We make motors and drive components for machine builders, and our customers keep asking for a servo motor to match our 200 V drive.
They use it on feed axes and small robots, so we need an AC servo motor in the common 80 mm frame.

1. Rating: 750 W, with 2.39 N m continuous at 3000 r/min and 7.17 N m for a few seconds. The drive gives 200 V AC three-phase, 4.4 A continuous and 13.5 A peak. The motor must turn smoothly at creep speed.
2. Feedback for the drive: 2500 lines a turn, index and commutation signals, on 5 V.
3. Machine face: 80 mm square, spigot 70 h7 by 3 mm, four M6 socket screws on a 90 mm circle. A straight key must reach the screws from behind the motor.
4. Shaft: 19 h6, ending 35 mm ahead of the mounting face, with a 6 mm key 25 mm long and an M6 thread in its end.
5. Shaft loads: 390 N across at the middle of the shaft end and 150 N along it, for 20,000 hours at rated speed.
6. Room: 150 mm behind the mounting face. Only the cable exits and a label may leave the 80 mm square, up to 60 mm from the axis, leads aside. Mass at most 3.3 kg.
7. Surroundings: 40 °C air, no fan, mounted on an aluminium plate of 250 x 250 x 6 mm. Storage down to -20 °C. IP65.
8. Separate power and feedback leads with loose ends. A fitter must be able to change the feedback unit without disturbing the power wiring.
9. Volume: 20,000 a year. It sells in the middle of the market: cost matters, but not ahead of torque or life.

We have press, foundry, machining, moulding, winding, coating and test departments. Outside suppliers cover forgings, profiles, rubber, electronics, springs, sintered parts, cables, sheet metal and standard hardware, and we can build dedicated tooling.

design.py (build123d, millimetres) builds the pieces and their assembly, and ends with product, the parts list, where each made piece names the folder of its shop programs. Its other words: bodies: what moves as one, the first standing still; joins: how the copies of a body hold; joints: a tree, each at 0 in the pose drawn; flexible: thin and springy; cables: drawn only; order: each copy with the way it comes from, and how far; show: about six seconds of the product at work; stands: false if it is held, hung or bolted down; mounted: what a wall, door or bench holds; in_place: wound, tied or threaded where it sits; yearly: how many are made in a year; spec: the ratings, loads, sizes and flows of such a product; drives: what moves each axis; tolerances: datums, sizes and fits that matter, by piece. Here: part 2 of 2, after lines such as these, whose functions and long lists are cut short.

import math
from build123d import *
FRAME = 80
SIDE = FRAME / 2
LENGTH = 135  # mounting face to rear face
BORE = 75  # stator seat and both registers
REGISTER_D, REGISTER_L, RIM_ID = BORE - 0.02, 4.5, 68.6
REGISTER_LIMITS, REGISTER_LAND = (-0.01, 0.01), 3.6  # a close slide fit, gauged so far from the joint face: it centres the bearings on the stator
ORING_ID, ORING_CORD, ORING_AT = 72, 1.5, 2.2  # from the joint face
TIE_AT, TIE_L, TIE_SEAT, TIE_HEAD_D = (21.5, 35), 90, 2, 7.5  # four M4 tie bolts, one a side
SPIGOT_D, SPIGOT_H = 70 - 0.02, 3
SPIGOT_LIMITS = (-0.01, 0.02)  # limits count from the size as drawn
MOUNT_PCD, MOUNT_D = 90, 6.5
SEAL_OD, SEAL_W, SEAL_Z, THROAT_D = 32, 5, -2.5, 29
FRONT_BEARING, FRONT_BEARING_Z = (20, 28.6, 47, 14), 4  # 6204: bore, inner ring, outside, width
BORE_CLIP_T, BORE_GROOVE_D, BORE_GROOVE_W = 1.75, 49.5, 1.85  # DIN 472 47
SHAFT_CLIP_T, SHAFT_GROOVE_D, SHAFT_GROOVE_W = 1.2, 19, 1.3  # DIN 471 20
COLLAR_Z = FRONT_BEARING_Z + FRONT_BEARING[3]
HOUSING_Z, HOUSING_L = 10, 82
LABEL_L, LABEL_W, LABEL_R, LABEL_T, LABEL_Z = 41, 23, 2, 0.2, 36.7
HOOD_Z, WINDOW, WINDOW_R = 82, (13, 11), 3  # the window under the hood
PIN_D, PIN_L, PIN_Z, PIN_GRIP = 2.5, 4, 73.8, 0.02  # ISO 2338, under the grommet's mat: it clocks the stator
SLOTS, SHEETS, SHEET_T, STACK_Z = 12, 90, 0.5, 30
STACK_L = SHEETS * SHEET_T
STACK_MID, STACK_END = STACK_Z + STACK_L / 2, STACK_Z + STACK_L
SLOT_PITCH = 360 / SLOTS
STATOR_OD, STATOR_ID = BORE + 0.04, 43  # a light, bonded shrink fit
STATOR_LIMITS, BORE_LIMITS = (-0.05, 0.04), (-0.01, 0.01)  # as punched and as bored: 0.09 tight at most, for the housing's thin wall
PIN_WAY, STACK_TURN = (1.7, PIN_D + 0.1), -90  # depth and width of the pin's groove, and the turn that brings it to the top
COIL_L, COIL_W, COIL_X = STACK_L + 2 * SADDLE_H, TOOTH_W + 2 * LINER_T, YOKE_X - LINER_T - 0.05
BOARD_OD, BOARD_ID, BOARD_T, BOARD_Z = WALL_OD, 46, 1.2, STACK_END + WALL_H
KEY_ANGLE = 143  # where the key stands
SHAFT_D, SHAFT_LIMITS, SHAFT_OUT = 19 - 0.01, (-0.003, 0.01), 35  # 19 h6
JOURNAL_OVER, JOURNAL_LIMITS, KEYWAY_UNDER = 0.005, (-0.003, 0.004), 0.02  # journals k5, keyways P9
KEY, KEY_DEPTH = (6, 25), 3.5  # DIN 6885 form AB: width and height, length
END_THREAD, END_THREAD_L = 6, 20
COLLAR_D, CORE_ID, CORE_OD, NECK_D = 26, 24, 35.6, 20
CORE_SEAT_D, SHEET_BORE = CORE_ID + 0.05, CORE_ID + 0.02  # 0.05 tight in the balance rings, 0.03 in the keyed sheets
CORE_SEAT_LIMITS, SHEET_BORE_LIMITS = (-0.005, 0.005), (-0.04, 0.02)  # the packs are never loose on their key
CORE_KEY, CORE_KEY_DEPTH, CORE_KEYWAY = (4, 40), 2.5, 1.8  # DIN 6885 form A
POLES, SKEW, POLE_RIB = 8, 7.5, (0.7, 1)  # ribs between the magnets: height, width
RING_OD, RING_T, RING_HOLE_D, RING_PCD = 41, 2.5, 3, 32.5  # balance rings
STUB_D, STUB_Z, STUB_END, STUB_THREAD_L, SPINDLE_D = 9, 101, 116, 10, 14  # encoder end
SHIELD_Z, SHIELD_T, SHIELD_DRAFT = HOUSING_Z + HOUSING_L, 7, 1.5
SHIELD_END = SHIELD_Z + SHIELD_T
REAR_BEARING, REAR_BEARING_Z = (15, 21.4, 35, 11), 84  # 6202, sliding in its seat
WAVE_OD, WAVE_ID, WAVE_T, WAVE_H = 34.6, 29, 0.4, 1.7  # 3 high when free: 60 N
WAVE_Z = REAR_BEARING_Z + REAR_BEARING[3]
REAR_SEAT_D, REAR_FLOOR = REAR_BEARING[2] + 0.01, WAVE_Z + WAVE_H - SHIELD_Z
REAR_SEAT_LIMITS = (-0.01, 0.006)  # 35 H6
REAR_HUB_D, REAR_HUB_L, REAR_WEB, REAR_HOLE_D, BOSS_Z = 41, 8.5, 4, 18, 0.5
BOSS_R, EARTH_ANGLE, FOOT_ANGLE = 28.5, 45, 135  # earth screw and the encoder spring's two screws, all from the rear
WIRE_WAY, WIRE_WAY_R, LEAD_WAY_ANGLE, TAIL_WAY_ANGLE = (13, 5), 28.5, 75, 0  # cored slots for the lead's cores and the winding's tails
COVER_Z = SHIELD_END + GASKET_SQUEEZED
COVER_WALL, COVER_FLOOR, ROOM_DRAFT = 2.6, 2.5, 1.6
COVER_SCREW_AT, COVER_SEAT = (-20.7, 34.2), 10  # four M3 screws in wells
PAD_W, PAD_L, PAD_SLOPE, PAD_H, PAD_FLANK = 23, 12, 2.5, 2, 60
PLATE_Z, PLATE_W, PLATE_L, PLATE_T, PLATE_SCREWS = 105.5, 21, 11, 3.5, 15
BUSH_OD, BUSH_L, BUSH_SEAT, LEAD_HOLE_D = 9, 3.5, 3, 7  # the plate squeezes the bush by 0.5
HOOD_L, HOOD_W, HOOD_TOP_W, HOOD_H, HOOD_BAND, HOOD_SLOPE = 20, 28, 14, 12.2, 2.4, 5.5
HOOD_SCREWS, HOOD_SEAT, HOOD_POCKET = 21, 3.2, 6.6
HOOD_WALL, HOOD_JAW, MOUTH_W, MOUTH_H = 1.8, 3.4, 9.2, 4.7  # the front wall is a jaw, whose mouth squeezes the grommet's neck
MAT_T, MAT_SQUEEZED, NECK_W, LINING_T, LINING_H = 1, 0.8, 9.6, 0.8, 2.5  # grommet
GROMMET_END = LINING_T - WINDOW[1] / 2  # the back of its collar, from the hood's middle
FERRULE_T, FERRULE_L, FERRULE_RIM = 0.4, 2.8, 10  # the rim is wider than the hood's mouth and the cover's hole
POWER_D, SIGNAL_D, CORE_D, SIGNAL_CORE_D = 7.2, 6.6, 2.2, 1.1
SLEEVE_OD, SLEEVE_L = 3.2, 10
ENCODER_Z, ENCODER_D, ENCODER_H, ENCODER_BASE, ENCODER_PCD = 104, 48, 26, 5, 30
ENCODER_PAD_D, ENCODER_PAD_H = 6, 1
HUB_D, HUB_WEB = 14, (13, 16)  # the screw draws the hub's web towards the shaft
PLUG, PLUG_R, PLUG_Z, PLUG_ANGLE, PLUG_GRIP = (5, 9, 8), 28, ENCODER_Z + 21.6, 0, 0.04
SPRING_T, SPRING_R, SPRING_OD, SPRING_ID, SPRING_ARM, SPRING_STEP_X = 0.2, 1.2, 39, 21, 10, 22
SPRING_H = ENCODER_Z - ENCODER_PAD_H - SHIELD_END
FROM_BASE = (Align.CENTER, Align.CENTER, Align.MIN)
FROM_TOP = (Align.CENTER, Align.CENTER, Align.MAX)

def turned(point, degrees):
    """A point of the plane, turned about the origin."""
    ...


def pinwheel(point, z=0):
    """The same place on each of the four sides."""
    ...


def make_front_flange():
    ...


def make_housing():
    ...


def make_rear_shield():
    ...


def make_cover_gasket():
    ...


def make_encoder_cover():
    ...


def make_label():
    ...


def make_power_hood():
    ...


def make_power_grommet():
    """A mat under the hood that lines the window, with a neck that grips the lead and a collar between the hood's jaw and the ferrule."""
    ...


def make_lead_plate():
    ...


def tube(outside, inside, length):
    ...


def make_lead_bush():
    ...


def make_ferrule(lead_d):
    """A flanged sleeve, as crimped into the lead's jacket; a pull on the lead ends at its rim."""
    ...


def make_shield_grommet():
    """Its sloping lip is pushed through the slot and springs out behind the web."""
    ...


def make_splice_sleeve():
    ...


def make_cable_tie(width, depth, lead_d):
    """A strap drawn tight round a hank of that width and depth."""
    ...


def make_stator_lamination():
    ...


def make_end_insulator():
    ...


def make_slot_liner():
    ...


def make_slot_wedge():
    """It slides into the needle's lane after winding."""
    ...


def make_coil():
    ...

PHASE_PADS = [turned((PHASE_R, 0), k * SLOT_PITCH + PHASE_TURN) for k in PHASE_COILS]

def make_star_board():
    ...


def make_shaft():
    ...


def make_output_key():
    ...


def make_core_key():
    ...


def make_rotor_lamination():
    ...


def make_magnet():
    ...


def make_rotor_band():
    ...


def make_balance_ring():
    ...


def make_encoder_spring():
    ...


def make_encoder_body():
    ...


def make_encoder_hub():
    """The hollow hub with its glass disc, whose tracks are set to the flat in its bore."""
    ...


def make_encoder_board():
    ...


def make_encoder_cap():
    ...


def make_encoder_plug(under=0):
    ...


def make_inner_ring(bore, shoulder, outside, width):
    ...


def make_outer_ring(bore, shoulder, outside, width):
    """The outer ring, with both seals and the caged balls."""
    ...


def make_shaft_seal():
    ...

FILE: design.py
def make_bore_circlip():
    r, back, lug, gap, hole = BORE_GROOVE_D / 2, 4.4, 6.4, 7.3, 2.5
    with BuildPart() as clip:
        with BuildSketch():
            Circle(r)
            with Locations((0, -0.2 * back)):
                Circle(r - 0.8 * back, mode=Mode.SUBTRACT)
            with Locations((0, lug / 2 + 1 - r)), GridLocations(gap + 2 * hole, 0, 2, 1):
                RectangleRounded(2 * hole, lug, 1)
                Circle(hole / 2, mode=Mode.SUBTRACT)
            Circle(r, mode=Mode.INTERSECT)
            Rectangle(gap, 2 * r, align=(Align.CENTER, Align.MAX), mode=Mode.SUBTRACT)
        extrude(amount=BORE_CLIP_T)
    return clip.part


def make_shaft_circlip():
    r, back, lug, gap, hole = SHAFT_GROOVE_D / 2, 2.6, 4, 3.6, 2
    with BuildPart() as clip:
        with BuildSketch():
            with Locations((0, 0.2 * back)):
                Circle(r + 0.8 * back)
            with Locations((0, 0.7 - r - lug / 2)), GridLocations(gap + lug, 0, 2, 1):
                RectangleRounded(lug, lug + 2, 1)
                Circle(hole / 2, mode=Mode.SUBTRACT)
            Circle(r + lug, mode=Mode.INTERSECT)
            Circle(r, mode=Mode.SUBTRACT)
            Rectangle(gap, 2 * r, align=(Align.CENTER, Align.MAX), mode=Mode.SUBTRACT)
        extrude(amount=SHAFT_CLIP_T)
    return clip.part


def make_wave_washer():
    wave = (WAVE_H - WAVE_T) / 2
    rims = [Edge.make_spline([(*turned((d / 2, 0), a), wave + wave * math.cos(math.radians(3 * a))) for a in range(0, 360, 10)], periodic=True)
            for d in (WAVE_ID, WAVE_OD)]
    with BuildPart() as washer:
        extrude(Face.make_surface_from_curves(*rims), amount=WAVE_T, dir=(0, 0, 1))
    return washer.part


def make_o_ring():
    with BuildPart() as ring:
        Torus((ORING_ID + ORING_CORD) / 2, ORING_CORD / 2)
    return ring.part


def make_stator_pin():
    with BuildPart() as pin:
        Cylinder(PIN_D / 2, PIN_L, align=FROM_BASE)
        chamfer(pin.edges().filter_by(GeomType.CIRCLE), PIN_D / 10)
    return pin.part


def make_cap_screw(d, length):
    """ISO 4762."""
    head, key = {3: (5.5, 2.5), 4: (7, 3)}[d]
    with BuildPart() as screw:
        Cylinder(head / 2, d, align=FROM_BASE)
        Cylinder(d / 2, length, align=FROM_TOP)
        ends = screw.edges().filter_by(GeomType.CIRCLE).sort_by(Axis.Z)
        chamfer([ends[0], ends[-1]], d / 10)
        with BuildSketch(Plane.XY.offset(d)):
            RegularPolygon(key / 2, 6, major_radius=False)
        extrude(amount=-0.55 * d, mode=Mode.SUBTRACT)
    return screw.part


def make_pan_screw(d, length):
    """ISO 7045."""
    head, high = {3: (5.6, 2.4), 4: (8, 3.1)}[d]
    with BuildPart() as screw:
        Cylinder(head / 2, high, align=FROM_BASE)
        fillet(screw.edges().sort_by(Axis.Z)[-1], high / 2)
        Cylinder(d / 2, length, align=FROM_TOP)
        chamfer(screw.edges().filter_by(GeomType.CIRCLE).sort_by(Axis.Z)[0], d / 10)
        with BuildSketch(Plane.XZ, Plane.YZ):
            Polygon((d / 2, high), (-d / 2, high), (-d / 6, high / 3), (d / 6, high / 3), align=None)
        extrude(amount=d / 8, both=True, mode=Mode.SUBTRACT)
    return screw.part


LUG_T, LUG_BARREL, LUG_L, LUG_TURN, LOCK_WASHER_T = 0.8, 3.4, 12, -96, 0.9  # earth point


def make_earth_lug():
    with BuildPart() as lug:
        with BuildSketch():
            Circle(4)
            Rectangle(LUG_L - 4, LUG_BARREL - 0.6, align=(Align.MIN, Align.CENTER))
            Circle(4.3 / 2, mode=Mode.SUBTRACT)
        extrude(amount=LUG_T)
        with Locations(Plane((LUG_L - 5, 0, LUG_BARREL / 2 + 0.1), (0, 1, 0), (1, 0, 0))):
            add(tube(LUG_BARREL, CORE_D, 5))
    return lug.part


def make_lock_washer():
    with BuildPart() as washer:
        add(tube(7.6, 4.1, LOCK_WASHER_T))
        with Locations(Location((3.8, 0, LOCK_WASHER_T / 2), (30, 0, 0))):
            Box(3.8, 0.3, 4, mode=Mode.SUBTRACT)
    return washer.part


# ---------------------------------------------------------------- Places
MOTOR = Location(Plane((0, 0, SIDE), (0, 1, 0), (1, 0, 0)))
OVER = Rot(180, 0, 0)
IN_KEYWAY = Location(Plane((0, 0, 0), (0, 0, 1), (1, 0, 0)))


def at(z, angle=0):
    """On the axis, z behind the mounting face."""
    return MOTOR * Pos(0, 0, z) * Rot(0, 0, angle)


def on_top(z, height=0, across=0):
    """On the motor's upper side."""
    return Pos(z, across, FRAME + height)


EARTH = at(SHIELD_END, EARTH_ANGLE) * Pos(BOSS_R, 0) * Rot(0, 0, LUG_TURN)
LANES, EARTH_LANE = (116, 111.5, 107), 120  # U, V, W and earth arch over the shield's back, beside the encoder
SPLICES = [at(z, (LEAD_WAY_ANGLE + TAIL_WAY_ANGLE) / 2) * Pos(WIRE_WAY_R, SLEEVE_L / 2) * Rot(90, 0, 0) for z in LANES]
CEILING = COVER_WALL + (PLATE_Z + FERRULE_RIM / 2 - COVER_Z) * math.tan(math.radians(ROOM_DRAFT))  # the cover's wall over the ferrule
# The two hanks at their ties: x across the strands, z along them
POWER_HANK = Location(Plane((59.5, -46.2, 70.8), (-0.86, -0.36, -0.36), (0.51, -0.59, -0.63)))
SIGNAL_HANK = Location(Plane((105.5, -42.2, 74.7), (0.94, 0.24, 0.24), (-0.34, 0.65, 0.68)))

if __name__ == "__main__":
    stator_sheet, rotor_sheet, insulator, liner, coil = make_stator_lamination(), make_rotor_lamination(), make_end_insulator(), make_slot_liner(), make_coil()
    wedge, magnet, balance_ring, o_ring, sleeve = make_slot_wedge(), make_magnet(), make_balance_ring(), make_o_ring(), make_splice_sleeve()
    tie_bolt, cover_screw, foot_screw = make_cap_screw(4, TIE_L), make_cap_screw(3, 16), make_cap_screw(3, 6)
    exit_screw, spring_screw, shield_grommet = make_pan_screw(3, 8), make_pan_screw(3, 5), make_shield_grommet()
    assembly = Compound(children=[
        at(0) * make_front_flange(),  # Front flange-1
        at(HOUSING_Z) * make_housing(),  # Housing-1
        at(SHIELD_Z) * make_rear_shield(),  # Rear shield-1
        at(SHIELD_END) * make_cover_gasket(),  # Cover gasket-1
        at(COVER_Z) * make_encoder_cover(),  # Encoder cover-1
        *[at(z) * o_ring for z in (HOUSING_Z + ORING_AT, SHIELD_Z - ORING_AT)],  # O-ring
        *[MOTOR * Pos(p) * tie_bolt for p in pinwheel(TIE_AT, SHIELD_Z + TIE_SEAT)],  # Tie bolt
        *[MOTOR * Pos(p) * cover_screw for p in pinwheel(COVER_SCREW_AT, COVER_Z + COVER_SEAT)],  # Cover screw
        on_top(LABEL_Z) * make_label(),  # Label-1
        on_top(PIN_Z, -PIN_L) * make_stator_pin(),  # Stator pin-1
        *[at(STACK_Z + k * SHEET_T, STACK_TURN) * stator_sheet for k in range(SHEETS)],  # Stator lamination
        at(STACK_Z, STACK_TURN) * OVER * insulator,  # End insulator-1
        at(STACK_END, STACK_TURN) * insulator,  # End insulator-2
        *[at(STACK_MID, (k + 0.5) * SLOT_PITCH) * liner for k in range(SLOTS)],  # Slot liner
        *[at(STACK_MID, (k + 0.5) * SLOT_PITCH) * wedge for k in range(SLOTS)],  # Slot wedge
        *[at(STACK_MID, k * SLOT_PITCH) * Location(Plane((COIL_X, 0, 0), (0, 0, -1), (-1, 0, 0))) * coil for k in range(SLOTS)],  # Coil
        at(BOARD_Z) * make_star_board(),  # Star board-1
        at(0, KEY_ANGLE) * make_shaft(),  # Shaft-1
        at(-SHAFT_OUT, KEY_ANGLE) * Pos(SHAFT_D / 2 - KEY_DEPTH, 0) * IN_KEYWAY * make_output_key(),  # Output key-1
        at(STACK_MID, KEY_ANGLE) * Pos(CORE_ID / 2 - CORE_KEY_DEPTH, 0) * IN_KEYWAY * make_core_key(),  # Core key-1
        *[at(STACK_Z + k * SHEET_T, KEY_ANGLE) * rotor_sheet for k in range(SHEETS // 2)],  # Rotor lamination
        *[at(STACK_MID + (k + 1) * SHEET_T, KEY_ANGLE) * OVER * rotor_sheet for k in range(SHEETS // 2)],  # Rotor lamination
        *[at(STACK_MID + row * STACK_L / 4, KEY_ANGLE - row * SKEW / 2 + k * 360 / POLES) * magnet for row in (-1, 1) for k in range(POLES)],  # Magnet
        at(STACK_Z) * make_rotor_band(),  # Rotor band-1
        *[at(z, KEY_ANGLE) * balance_ring for z in (STACK_Z - RING_T, STACK_END)],  # Balance ring
        at(FRONT_BEARING_Z) * make_inner_ring(*FRONT_BEARING),  # Front bearing inner ring-1
        at(FRONT_BEARING_Z) * make_outer_ring(*FRONT_BEARING),  # Front bearing outer ring-1
        at(REAR_BEARING_Z) * make_inner_ring(*REAR_BEARING),  # Rear bearing inner ring-1
        at(REAR_BEARING_Z) * make_outer_ring(*REAR_BEARING),  # Rear bearing outer ring-1
        at(COLLAR_Z) * make_bore_circlip(),  # Bore circlip-1
        at(FRONT_BEARING_Z - SHAFT_CLIP_T) * make_shaft_circlip(),  # Shaft circlip-1
        at(WAVE_Z) * make_wave_washer(),  # Wave washer-1
        at(SEAL_Z) * make_shaft_seal(),  # Shaft seal-1
        at(ENCODER_Z, FOOT_ANGLE) * make_encoder_body(),  # Encoder body-1
        at(ENCODER_Z, KEY_ANGLE) * make_encoder_hub(),  # Encoder hub-1
        at(ENCODER_Z, FOOT_ANGLE) * make_encoder_board(),  # Encoder board-1
        at(ENCODER_Z, FOOT_ANGLE) * make_encoder_cap(),  # Encoder cap-1
        at(PLUG_Z, PLUG_ANGLE) * Pos(PLUG_R, 0) * make_encoder_plug(),  # Encoder plug-1
        at(SHIELD_END, FOOT_ANGLE) * make_encoder_spring(),  # Encoder spring-1
        *[at(SHIELD_END + SPRING_H - SPRING_T, FOOT_ANGLE + a) * Pos(ENCODER_PCD / 2, 0) * OVER * spring_screw for a in (90, 270)],  # Spring screw
        *[at(SHIELD_END + SPRING_T, FOOT_ANGLE + a) * Pos(BOSS_R, 0) * foot_screw for a in (0, 180)],  # Foot screw
        at(ENCODER_Z + HUB_WEB[1]) * make_cap_screw(4, 12),  # Hub screw-1
        EARTH * make_earth_lug(),  # Earth lug-1
        EARTH * Pos(0, 0, LUG_T) * make_lock_washer(),  # Lock washer-1
        EARTH * Pos(0, 0, LUG_T + LOCK_WASHER_T) * make_pan_screw(4, 8),  # Earth screw-1
        *[at(SHIELD_Z, a) * Pos(WIRE_WAY_R, 0) * shield_grommet for a in (LEAD_WAY_ANGLE, TAIL_WAY_ANGLE)],  # Shield grommet
        *[place * sleeve for place in SPLICES],  # Splice sleeve
        on_top(HOOD_Z, MAT_SQUEEZED) * make_power_grommet(),  # Power grommet-1
        on_top(HOOD_Z, MAT_SQUEEZED) * make_power_hood(),  # Power hood-1
        on_top(HOOD_Z + GROMMET_END, MAT_SQUEEZED + MOUTH_H) * Rot(0, 90, 0) * make_ferrule(POWER_D),  # Power ferrule-1
        on_top(PLATE_Z, -CEILING) * OVER * make_ferrule(SIGNAL_D),  # Signal ferrule-1
        on_top(PLATE_Z, PAD_H - BUSH_SEAT) * make_lead_bush(),  # Lead bush-1
        on_top(PLATE_Z, PAD_H) * make_lead_plate(),  # Lead plate-1
        *[on_top(HOOD_Z, MAT_SQUEEZED + HOOD_SEAT, way * HOOD_SCREWS / 2) * exit_screw for way in (-1, 1)],  # Exit screw
        *[on_top(PLATE_Z, PAD_H + PLATE_T, way * PLATE_SCREWS / 2) * exit_screw for way in (-1, 1)],  # Exit screw
        POWER_HANK * make_cable_tie(3 * POWER_D, 2 * POWER_D, POWER_D),  # Power cable tie-1
        SIGNAL_HANK * make_cable_tie(2 * SIGNAL_D, 2 * SIGNAL_D, SIGNAL_D),  # Signal cable tie-1
    ])


# ---------------------------------------------------------------- Leads
def way_point(place, point, heading):
    """A point of a cable with its heading, both given in the frame of a place."""
    start = (place * Pos(point)).position
    return start, (place * Pos(Vector(point) + Vector(heading))).position - start


def round_axis(r, angle, z, way=1, climb=0):
    """A point of a cable that runs round the motor's axis."""
    return way_point(at(z, angle), (r, 0, 0), (0, way, climb))


def cable(d, finish, *points):
    """A cable through points; one without a heading takes it from its neighbours."""
    spots = [Vector(p[0] if len(tuple(p)) == 2 else p) for p in points]
    legs = [(b - a).normalized() for a, b in zip(spots, spots[1:])]
    headings = [Vector(p[1]) if len(tuple(p)) == 2 else legs[max(k - 1, 0)] + legs[min(k, len(legs) - 1)] for k, p in enumerate(points)]
    return {"d": d, "finish": finish,
            "through": [["frame", [round(v, 2) for v in p], [round(v, 3) for v in h.normalized()]] for p, h in zip(spots, headings)]}


def strand(hank, d, across, deep, way):
    """Where a lead passes through its tie, in lead diameters from the middle."""
    return way_point(hank, (across * d, deep * d, 0), (0, 0, way))


LEAD_Z, JACKET_END = FRAME + MAT_SQUEEZED + MOUTH_H, HOOD_Z + GROMMET_END + FERRULE_L + 0.3
SIGNAL_JACKET_END = (PLATE_Z, 0, FRAME - CEILING - FERRULE_L - 0.3)
POWER_TIP = way_point(POWER_HANK, (0, -POWER_D / 2, -2), (-0.2, 0, 1))
SIGNAL_TIP = Location(Plane((95, -35.5, 91), (0.96, 0.16, 0.23), (-0.28, 0.55, 0.79)))
PHASE_COLOURS, EARTH_COLOUR = ("#d0202a plastic", "#1f62b8 plastic", "black plastic"), "#c9c818 plastic"
SIGNAL_COLOURS = ("#1f62b8", "#2f7a48", "#d0202a", "#808080", "#f2f2ee", "#7a4a2a", "#f0c818", "#e07820", "#f2f2ee", "#f0c818", "#e8b0a8", "#1f62b8", "#f2f2ee", "#202020")

power_lead = cable(
    POWER_D, "black rubber", ((JACKET_END, 0, LEAD_Z), (-1, 0, 0)), ((HOOD_Z - HOOD_L / 2, 0, LEAD_Z), (-1, 0, 0)),
    (65, -3.5, 86), (61.5, -12.5, 86), (59, -25.5, 84.5), strand(POWER_HANK, POWER_D, 0, 0.5, 1),
    (59.5, -53, 58), (61, -63, 47), (65, -72.5, 38), (73.5, -79, 34), (84.5, -80.5, 34), (93, -77.5, 39.5), (96, -70.5, 49), (91, -63, 58), (81, -56, 65.5),
    strand(POWER_HANK, POWER_D, -1, -0.5, -1),
    (60, -33, 90), (55, -26, 97), (45.5, -23, 100.5), (36, -26, 97), (32.5, -33.5, 89.5), (36.5, -41, 81), (46, -46.5, 75),
    strand(POWER_HANK, POWER_D, 1, -0.5, 1),
    (57, -59, 62), (60, -67.5, 53), (64.5, -75, 46.5), (72.5, -78, 42.5), (81.5, -77, 41.5), (88, -71, 42.5), (89, -63, 48), (82, -56, 55),
    strand(POWER_HANK, POWER_D, -1, 0.5, -1),
    (65.5, -33.5, 79), (65, -26.5, 88), (59.5, -20.5, 93), (51, -19.5, 93.5), (41.5, -22.5, 91), (38, -29.5, 85.5), (42, -37.5, 80), (49.5, -42.5, 78), POWER_TIP)
signal_lead = cable(
    SIGNAL_D, "black rubber", (SIGNAL_JACKET_END, (0, 0, 1)), ((PLATE_Z, 0, FRAME + PAD_H + PLATE_T), (0, 0, 1)),
    ((105.5, -9, 94.5), (0, -1, 0)), (106, -19, 90), (106.5, -28.5, 83.5), strand(SIGNAL_HANK, SIGNAL_D, 0.5, 0.5, -1),
    (110.5, -47, 61.5), (112.5, -56.5, 47.5), (115, -66.5, 40.5), (119, -74.5, 43), (122, -76.5, 52.5), (122, -71, 61.5), (118, -59.5, 69),
    strand(SIGNAL_HANK, SIGNAL_D, 0.5, -0.5, 1),
    (105.5, -38, 87), (103.5, -32, 98), (101.5, -24.5, 107), (97.5, -15, 107), (93.5, -12, 99), (94, -18.5, 90.5), (97.5, -30, 82),
    strand(SIGNAL_HANK, SIGNAL_D, -0.5, 0.5, -1),
    (103, -48.5, 62), (102, -57.5, 51), (102, -67, 42.5), (108.5, -77, 42), (113, -77.5, 50), (114.5, -71, 60), (111.5, -60, 67),
    strand(SIGNAL_HANK, SIGNAL_D, -0.5, -0.5, 1), way_point(SIGNAL_TIP, (0, 0, 0), (0, 0, 1)))

# The loose cores at the leads' outer ends, which go to the drive's terminals
power_ends = [cable(CORE_D, colour, way_point(POWER_HANK, (x, y - POWER_D / 2, -2), (-0.2, 0, 1)), middle, tip) for colour, (x, y), middle, tip in (
    (PHASE_COLOURS[0], (1.1, -1.6), (63.5, -52.5, 71), (70.5, -58.5, 70)), (PHASE_COLOURS[1], (-1.1, 0.6), (67.5, -52.5, 69), (76.5, -58, 70.5)),
    (PHASE_COLOURS[2], (1.1, 0.6), (62.5, -53.5, 66.5), (69, -58, 63)), (EARTH_COLOUR, (-1.1, -1.6), (65.5, -52, 72.5), (72.5, -57.5, 72)))]
signal_ends = [cable(SIGNAL_CORE_D, f"{colour} plastic",
                     way_point(SIGNAL_TIP, (*turned((2.4 - k % 2, 0), 26 * k), 0), (0, 0, 1)),
                     (SIGNAL_TIP * Pos(0.5, 0) * Pos(*turned((3.2 - 1.2 * (k % 2), 0), 26 * k + 70), 10)).position,
                     (SIGNAL_TIP * Pos(0.5, 0) * Pos(*turned((3.2 - 1.2 * (k % 2), 0), 26 * k + 140), 19)).position,
                     (SIGNAL_TIP * Pos(*turned((4.8 - 1.5 * (k % 2), 0), 26 * k + 180), 28 + k % 3)).position)
               for k, colour in enumerate(SIGNAL_COLOURS)]
screen_tail = cable(0.9, "tin", way_point(SIGNAL_TIP, (-2.4, -1, 0), (0, 0, 1)),
                    *[(SIGNAL_TIP * Pos(p)).position for p in ((-2, -3.2, 10), (2.5, -3.6, 19), (5.5, -1.5, 31))])

def in_wire_way(angle, place, way):
    """Where a wire passes the shield; place counts wires from the slot's middle, anticlockwise."""
    return way_point(at(SHIELD_Z + (REAR_WEB + SHIELD_T) / 2, angle), (WIRE_WAY_R, place * CORE_PITCH, 0), (0, 0, way))


def to_the_rear(k):
    """Core k from the jacket's end under the hood, down through the lined window, behind the board and through the shield."""
    place, (across, high) = CORE_PLACES[k]
    return (((JACKET_END, across, LEAD_Z + high), (1, 0, -0.3)), ((HOOD_Z + 3.2, 0.5 - place * (CORE_D + 0.2), SIDE + BORE / 2), (0.15, 0.1, -1)),
            ((HOOD_Z + 5.8, 2.4 - place * CORE_PITCH, SIDE + 31.5), (1, 0.4, -1)), in_wire_way(LEAD_WAY_ANGLE, place, 1))


# Under the cover the lead's phases are spliced to the winding's tails; the earth core is the longest and slackest
CORE_PITCH, CORE_PLACES = CORE_D + 0.4, ((0.5, (-0.5, 1.6)), (-0.5, (0.5, -1.6)), (-1.5, (2, 0.5)), (1.5, (-2, -0.5)))  # in the row, in the jacket
phase_cores = [cable(CORE_D, colour, *to_the_rear(k), *[way_point(splice, (0, 0, z), (0, 0, 1)) for z in (0, SLEEVE_L)],
                     in_wire_way(TAIL_WAY_ANGLE, k - 1, -1), way_point(at(BOARD_Z + BOARD_T), (*pad, 0), (0, 0, -1)))
               for k, (colour, splice, pad) in enumerate(zip(PHASE_COLOURS, SPLICES, PHASE_PADS))]
earth_core = cable(CORE_D, EARTH_COLOUR, *to_the_rear(3), round_axis(WIRE_WAY_R, LEAD_WAY_ANGLE, EARTH_LANE - 6, -1, 1.5),
                   round_axis(PLUG_R + 3, EARTH_ANGLE, EARTH_LANE, -1), way_point(at(EARTH_LANE - 10, TAIL_WAY_ANGLE + 8), (PLUG_R + 5, 0, 0), (0, 0, -1)),
                   way_point(EARTH, (LUG_L, 0, LUG_BARREL / 2 + 0.1), (-1, 0, 0)), way_point(EARTH, (LUG_L - 3, 0, LUG_BARREL / 2 + 0.1), (-1, 0, 0)))
# The encoder's cores make a service loop to their plug, round the encoder's other side
signal_loop = cable(3.5, "grey plastic", (SIGNAL_JACKET_END, (0, 0, -1)),
                    *[round_axis(PLUG_R, a, PLATE_Z + (PLUG_Z - PLATE_Z) * (a - 110) / 210, climb=0.15) for a in range(112, 320, 40)],
                    way_point(at(PLUG_Z, PLUG_ANGLE), (PLUG_R, -PLUG[1] / 2, 0), (0, 1, 0)))


# ---------------------------------------------------------------- Product
def copies(name, count, first=1):
    return [f"{name}-{k}" for k in range(first, first + count)]


def put(names, way, travel):
    return {"put": [names] if isinstance(names, str) else names, "from": list(way), "travel": travel}


def held_to(limits, d, z):
    """The limits of a round face about the piece's axis."""
    return {"at": [0, 0, z], "d": round(d, 3), "size": list(limits)}


def outward(angle):
    return (0, *(round(v, 4) for v in turned((1, 0), angle)))


FRONT, REAR, ABOVE = (-1, 0, 0), (1, 0, 0), (0, 0, 1)
STATOR_SHEETS, ROTOR_SHEETS = copies("Stator lamination", SHEETS), copies("Rotor lamination", SHEETS)
PACKS = {"front pack": ROTOR_SHEETS[:SHEETS // 2], "rear pack": ROTOR_SHEETS[SHEETS // 2:]}
COILS, LINERS, WEDGES, MAGNETS = copies("Coil", SLOTS), copies("Slot liner", SLOTS), copies("Slot wedge", SLOTS), copies("Magnet", 2 * POLES)
ENCODER = "optical incremental encoder 48 mm, hollow shaft 9 with flat, 2500 lines, ABZ and UVW (8 poles) line driver, 5 V 0.2 A, rated to 120 C"
BLACK = "#232324 paint"

product = {
    "name": "AC servo motor, 80 mm frame, 750 W",
    "yearly": 20000,
    "pieces": {
        "Front flange": {"folder": "front_flange", "material": "aluminium A380", "finish": BLACK},
        "Housing": {"folder": "housing", "material": "aluminium 6063-T6", "finish": "#1f2024 anodised"},
        "Rear shield": {"folder": "rear_shield", "material": "aluminium A380", "finish": BLACK},
        "Encoder cover": {"folder": "encoder_cover", "material": "aluminium A380", "finish": BLACK},
        "Cover gasket": {"folder": "cover_gasket", "material": "rubber HNBR", "finish": "black rubber"},
        "Label": {"folder": "label", "material": "PET", "finish": "white plastic"},
        "Stator lamination": {"folder": "stator_lamination", "material": "electrical steel M400-50A", "finish": "steel"},
        "End insulator": {"folder": "end_insulator", "material": "PPS-GF40", "finish": "#e8e2d0 plastic"},
        "Slot liner": {"folder": "slot_liner", "material": "PET", "finish": "#eee3c4 plastic"},  # polyester film faced with aramid paper, class F
        "Slot wedge": {"folder": "slot_wedge", "material": "PPSU", "finish": "#d9b96a plastic"},
        "Coil": {"folder": "coil", "material": "copper", "finish": "copper", "flexible": True},  # enamelled wire, stiff once varnished
        "Star board": {"folder": "star_board", "material": "FR4", "finish": "green"},
        "Shaft": {"folder": "shaft", "material": "steel C45", "finish": "bright steel"},
        "Rotor lamination": {"folder": "rotor_lamination", "material": "electrical steel M400-50A", "finish": "steel"},
        "Balance ring": {"folder": "balance_ring", "material": "brass C260", "finish": "brass"},
        "Encoder spring": {"folder": "encoder_spring", "material": "stainless spring steel 301", "finish": "stainless steel"},
        "Power hood": {"folder": "power_hood", "material": "PA6-GF30 V0", "finish": "black plastic"},
        "Power grommet": {"folder": "power_grommet", "material": "rubber HNBR", "finish": "black rubber"},
        "Lead plate": {"folder": "lead_plate", "material": "PA6-GF30 V0", "finish": "black plastic"},
        "Lead bush": {"folder": "lead_bush", "material": "rubber NBR", "finish": "black rubber"},
        "Magnet": {"bought": "arc magnet NdFeB N48SH 12.6 x 3 x 22.4, nickel plated", "material": "neodymium", "finish": "nickel", "grams": 6},
        "Rotor band": {"bought": "resin-bonded glass banding tape 0.2", "material": "glass fibre", "finish": "#c9b36a plastic", "grams": 2},
        "Output key": {"bought": "parallel key DIN6885 C 6 x 6 x 25, steel C45", "material": "steel C45", "finish": "bright steel", "grams": 6.8},
        "Core key": {"bought": "parallel key DIN6885 A 4 x 4 x 40, steel C45", "material": "steel C45", "finish": "bright steel", "grams": 4.9},
        # Both bearings lie behind the shaft seal and have non-contact seals, 2RZ, with C3 clearance and grease for 150 C
        "Front bearing inner ring": {"bought": "BEARING 6204"},
        "Front bearing outer ring": {"bought": "BEARING 6204"},
        "Rear bearing inner ring": {"bought": "BEARING 6202"},
        "Rear bearing outer ring": {"bought": "BEARING 6202"},
        "Bore circlip": {"bought": "bore circlip DIN 472 47 x 1.75, groove 49.5 x 1.85", "material": "spring steel", "finish": "blackened spring steel", "grams": 6.5},
        "Shaft circlip": {"bought": "shaft circlip DIN 471 20 x 1.2, groove 19 x 1.3", "material": "spring steel", "finish": "blackened spring steel", "grams": 1.3},
        "Wave washer": {"bought": "wave spring washer for bearing 6202, 34.6 x 29 x 0.4, 60 N", "material": "spring steel", "finish": "bright steel", "grams": 0.9, "flexible": True},
        "Shaft seal": {"bought": "rotary shaft seal 20 x 32 x 5, type AS, fkm", "material": "rubber FKM", "finish": "black rubber", "grams": 6},
        "O-ring": {"bought": f"ORING {ORING_ID}x{ORING_CORD}", "material": "rubber HNBR"},
        "Encoder body": {"bought": ENCODER, "material": "aluminium", "finish": "aluminium", "grams": 40,
                         "threads": [{"male": False, "d": 3, "pitch": 0.5, "from": [0, y, -ENCODER_PAD_H], "to": [0, y, ENCODER_BASE]} for y in (-ENCODER_PCD / 2, ENCODER_PCD / 2)]},
        "Encoder hub": {"bought": ENCODER, "material": "stainless steel", "finish": "stainless steel", "grams": 20},
        "Encoder board": {"bought": ENCODER, "material": "FR4", "finish": "green", "grams": 8},
        "Encoder cap": {"bought": ENCODER, "material": "PBT", "finish": "dark grey plastic", "grams": 7},
        "Encoder plug": {"bought": "keyed crimp plug, 15 ways, 1 A", "material": "PA66", "finish": "white plastic", "grams": 1},
        "Stator pin": {"bought": f"ISO2338 {PIN_D}x{PIN_L}"},
        "Tie bolt": {"bought": f"ISO4762 M4x{TIE_L}"},
        "Cover screw": {"bought": "ISO4762 M3x16", "finish": "blackened steel"},
        "Foot screw": {"bought": "ISO4762 M3x6"},
        "Hub screw": {"bought": "ISO4762 M4x12"},
        "Spring screw": {"bought": "ISO7045 M3x5"},
        "Exit screw": {"bought": "ISO7045 M3x8", "finish": "blackened steel"},
        "Earth screw": {"bought": "ISO7045 M4x8"},
        "Lock washer": {"bought": "spring lock washer M4, DIN 127 B, 4.1 x 7.6 x 0.9", "material": "zinc steel", "finish": "zinc steel", "grams": 0.2},
        "Earth lug": {"bought": "bare crimp ring terminal M4, 0.5-1.5 mm2", "material": "copper, tinned", "finish": "tin", "grams": 0.6},
        "Splice sleeve": {"bought": "heat-shrink tube 3.2, 600 V, 135 C", "material": "polyolefin", "finish": "black plastic", "grams": 0.1},
        "Shield grommet": {"bought": "oval open cable grommet for a slot 13 x 5 in a wall of 3, silicone", "material": "silicone", "finish": "black rubber", "grams": 0.2},
        "Power ferrule": {"bought": "flanged crimp ferrule, strain relief for cable of 7.2", "material": "brass", "finish": "nickel", "grams": 0.4},
        "Signal ferrule": {"bought": "flanged crimp ferrule, strain relief for cable of 6.6", "material": "brass", "finish": "nickel", "grams": 0.3},
        "Power cable tie": {"bought": "cable tie 2.5 x 100, nylon, 80 N", "material": "pa66", "finish": "black plastic", "grams": 0.3, "flexible": True},
        "Signal cable tie": {"bought": "cable tie 2.5 x 80, nylon, 80 N", "material": "pa66", "finish": "black plastic", "grams": 0.3, "flexible": True},
    },
    "bodies": {
        "frame": ["Front flange-1"],
        "rotor": ["Shaft-1", "Output key-1", "Core key-1", *ROTOR_SHEETS, *MAGNETS, "Rotor band-1", *copies("Balance ring", 2),
                  "Front bearing inner ring-1", "Rear bearing inner ring-1", "Shaft circlip-1", "Encoder hub-1", "Hub screw-1"],
    },
    # Every screw is pre-coated with a compound that locks and seals its thread, and so shuts the exit screws' through holes
    "joins": [
        # The stack's rim is kept bare of varnish and wetted with anaerobic retaining compound, good to 175 C, which holds it when the housing is warm
        *[[sheet, "Housing-1", "press"] for sheet in STATOR_SHEETS],  # the housing, its bore bare, is shrunk on at 120 C, and the bond sets at 60 C
        ["Stator pin-1", "Housing-1", "press"],
        *[[a, b, "weld"] for a, b in zip(STATOR_SHEETS, STATOR_SHEETS[1:])],  # six laser seams along the stack
        # This glue is the varnish in which the whole wound stator is dipped
        ["End insulator-1", STATOR_SHEETS[0], "glue"], ["End insulator-2", STATOR_SHEETS[-1], "glue"],
        *[[liner, STATOR_SHEETS[SHEETS // 2], "glue"] for liner in LINERS],
        *[[coil, LINERS[k - side], "glue"] for k, coil in enumerate(COILS) for side in (0, 1)],
        *[[wedge, liner, "glue"] for wedge, liner in zip(WEDGES, LINERS)],
        *[[coil, "Star board-1", "solder"] for coil in COILS],
        *[[a, b, "press"] for pack in PACKS.values() for a, b in zip(pack, pack[1:])],  # peg in pit, by the die's blanking stroke
        *[[piece, "Shaft-1", "press"] for piece in (*ROTOR_SHEETS, *copies("Balance ring", 2), "Output key-1", "Core key-1",
                                                     "Front bearing inner ring-1", "Rear bearing inner ring-1")],
        ["Balance ring-1", ROTOR_SHEETS[0], "glue"], ["Balance ring-2", ROTOR_SHEETS[-1], "glue"],
        # Each magnet is glued to all 45 sheets of its row
        *[[magnet, ROTOR_SHEETS[SHEETS // 4 + k // POLES * SHEETS // 2], "glue"] for k, magnet in enumerate(MAGNETS)],
        *[["Rotor band-1", magnet, "glue"] for magnet in MAGNETS],  # by the tape's own resin
        ["Front bearing outer ring-1", "Front flange-1", "press"],  # wetted with anaerobic retaining compound, good to 175 C
        ["Shaft seal-1", "Front flange-1", "press"],  # its rubber case is 0.2 larger when free
        ["Bore circlip-1", "Front flange-1", "snap"], ["Shaft circlip-1", "Shaft-1", "snap"],  # set with pliers
        ["Encoder plug-1", "Encoder board-1", "press"],  # pushed in and pulled out by hand
        *[[grommet, "Rear shield-1", "snap"] for grommet in copies("Shield grommet", 2)],
        ["Label-1", "Housing-1", "glue"],
    ],
    "joints": [{"name": "shaft", "type": "hinge", "on": "frame", "moves": "rotor", "at": [0, 0, SIDE], "axis": [1, 0, 0]}],
    # All twelve coils drive all sixteen magnets; the speed is the rated 3000 r/min
    "drives": [{"joint": "shaft", "by": ["Coil-1", "Magnet-1"], "rated": 2.39, "peak": 7.17, "speed": 18000, "brake": False}],
    # Rails, both from the servo drive in its cabinet, which also has the fuses, the overload trip and the stop circuit:
    #   U, V, W   200 V AC, 4.4 A, 13.5 A peak: power lead 4 x 0.75 mm2 (red, blue, black), splices, star board, coils, star point
    #   PE        green-yellow core of the power lead, ring lug and screw on the rear shield's back; bare faces and screws bond the other shells
    #   5 V DC    0.2 A: screened encoder lead of 14 cores (5 V, 0 V, pairs A, B, Z, U, V, W), plug, encoder board
    # Cores and tails are insulated for 150 C, and the jackets bear 125 C
    "cables": [power_lead, *phase_cores, earth_core, *power_ends, signal_lead, signal_loop, *signal_ends, screen_tail],
    # Sleeves, grommet, bush and plate are threaded on their leads, and ferrules and lug are crimped on them
    # Tails and cores are drawn through the shield's grommets as it goes on, and are joined behind it, in the open
    # Pin, tie bolts, core key and flat bring the commutation within 2 degrees; with the rotor locked by direct current, the spring's slots trim 5.6 either way
    "order": [
        # The stator's sheets leave the die stacked, and are gauged to length and welded on a mandrel as one batch
        {"group": "stator", "steps": [
            {"put": STATOR_SHEETS[:1]}, *[put(sheet, REAR, 5) for sheet in STATOR_SHEETS[1:]],
            put("End insulator-1", FRONT, 10), put(LINERS, REAR, 60), put("End insulator-2", REAR, 10),
            {"put": COILS[::2], "in_place": "wound"}, {"put": COILS[1::2], "in_place": "wound"},
            put(WEDGES, REAR, 65), put("Star board-1", REAR, 10)]},
        {"group": "wound housing", "steps": [{"put": ["Housing-1"]}, put("Stator pin-1", ABOVE, 10), put("@stator", REAR, 80)]},
        # The stamping die stacks both packs
        *[{"group": name, "steps": [{"put": pack[:1]}, *[put(sheet, REAR, 2) for sheet in pack[1:]]]} for name, pack in PACKS.items()],
        {"group": "magnet rotor", "steps": [
            {"put": ["Shaft-1"]}, put("Balance ring-1", REAR, 95), put("Core key-1", outward(KEY_ANGLE), 15),
            *[put(f"@{name}", REAR, 90) for name in PACKS], put("Balance ring-2", REAR, 45),
            *[put(magnet, outward(KEY_ANGLE + (0.5 - k // POLES) * SKEW + k * 360 / POLES), 10) for k, magnet in enumerate(MAGNETS)],
            {"put": ["Rotor band-1"], "in_place": "wound"}, put(["Rear bearing inner ring-1", "Rear bearing outer ring-1"], REAR, 40)]},
        {"group": "shield", "steps": [
            {"put": ["Rear shield-1"]}, put(copies("Shield grommet", 2), REAR, 10), put("O-ring-2", FRONT, 15), put("Wave washer-1", FRONT, 20)]},
        {"group": "power lead", "steps": [{"put": ["Power grommet-1"]}, put("Power ferrule-1", ABOVE, 15)]},
        {"group": "cover", "steps": [{"put": ["Encoder cover-1"]}, put("Signal ferrule-1", FRONT, 15)]},
        {"group": "encoder", "steps": [
            {"put": ["Encoder body-1", "Encoder hub-1", "Encoder board-1", "Encoder cap-1"]},
            put("Encoder spring-1", FRONT, 10), put(copies("Spring screw", 2), FRONT, 15)]},
        {"put": ["Front flange-1"]},
        put(["Front bearing inner ring-1", "Front bearing outer ring-1"], REAR, 25), put("Bore circlip-1", REAR, 10), put("O-ring-1", REAR, 15),
        put("@magnet rotor", REAR, 65), put("Shaft circlip-1", FRONT, 45), put("Shaft seal-1", FRONT, 45),
        put("@wound housing", REAR, 115), put("@power lead", ABOVE, 10), put("Power hood-1", ABOVE, 15), put(copies("Exit screw", 2), ABOVE, 20),
        put("@shield", REAR, 40), put(copies("Tie bolt", 4), REAR, 100),
        put("Earth lug-1", REAR, 20), put("Lock washer-1", REAR, 20), put("Earth screw-1", REAR, 25), put(copies("Splice sleeve", 3), REAR, 20),
        put("@encoder", REAR, 25), put("Hub screw-1", REAR, 25), put(copies("Foot screw", 2), REAR, 40), put("Encoder plug-1", outward(PLUG_ANGLE), 10),
        put("Cover gasket-1", REAR, 35), put("@cover", REAR, 35), put(copies("Cover screw", 4), REAR, 45),
        put("Lead bush-1", ABOVE, 10), put("Lead plate-1", ABOVE, 10), put(copies("Exit screw", 2, 3), ABOVE, 15),
        put("Output key-1", outward(KEY_ANGLE), 10), put("Label-1", ABOVE, 5),
        {"put": ["Power cable tie-1", "Signal cable tie-1"], "in_place": "tied"},
    ],
    "show": [{"move": {"shaft": 90}, "seconds": 0.7}, {"move": {"shaft": 180}, "seconds": 0.7}, {"move": {"shaft": -90}, "seconds": 1.2},
             {"move": {"shaft": 0}, "seconds": 0.7}, {"move": {"shaft": 1080}, "seconds": 3, "steady": True}],
    "tolerances": {
        "Front flange": {"features": [held_to(SPIGOT_LIMITS, SPIGOT_D, -SPIGOT_H / 2), held_to(REGISTER_LIMITS, REGISTER_D, HOUSING_Z + REGISTER_LAND)]},
        "Housing": {"features": [held_to(BORE_LIMITS, BORE, z) for z in (STACK_MID - HOUSING_Z, REGISTER_LAND)]},
        "Rear shield": {"features": [held_to(REGISTER_LIMITS, REGISTER_D, -REGISTER_LAND), held_to(REAR_SEAT_LIMITS, REAR_SEAT_D, -REAR_HUB_L / 2)]},
        "Stator lamination": {"features": [held_to(STATOR_LIMITS, STATOR_OD, SHEET_T / 2)]},
        "Rotor lamination": {"features": [held_to(SHEET_BORE_LIMITS, SHEET_BORE, SHEET_T / 2)]},
        "Shaft": {"datums": [[0, (STUB_D + SPINDLE_D) / 4, STUB_Z], [0, CORE_SEAT_D / 2, STACK_MID]],
                  "features": [held_to(SHAFT_LIMITS, SHAFT_D, -SHAFT_OUT / 2), held_to(CORE_SEAT_LIMITS, CORE_SEAT_D, STACK_MID),
                               *[held_to(JOURNAL_LIMITS, bore + JOURNAL_OVER, z + width / 2)
                                 for (bore, _, _, width), z in ((FRONT_BEARING, FRONT_BEARING_Z), (REAR_BEARING, REAR_BEARING_Z))]]},
    },
    "stands": False,
    "mounted": ["Front flange-1"],
    "spec": {
        "size": [LENGTH + SHAFT_OUT, None, None],
        "grams": 2900,
        "volts": 200, "watts": 750, "ip": 65,
        "mates": [["Front flange-1", f"PCD {MOUNT_PCD}"], ["Shaft-1", f"M{END_THREAD}"]],
        "loads": [{"on": "Shaft-1", "newtons": 390, "way": [0, 0, -1], "at": [-SHAFT_OUT / 2, 0, SIDE]},
                  {"on": "Shaft-1", "newtons": 150, "way": [1, 0, 0], "at": [-SHAFT_OUT, 0, SIDE]},
                  {"joint": "shaft", "newton_metres": 7.17}],
    },
}
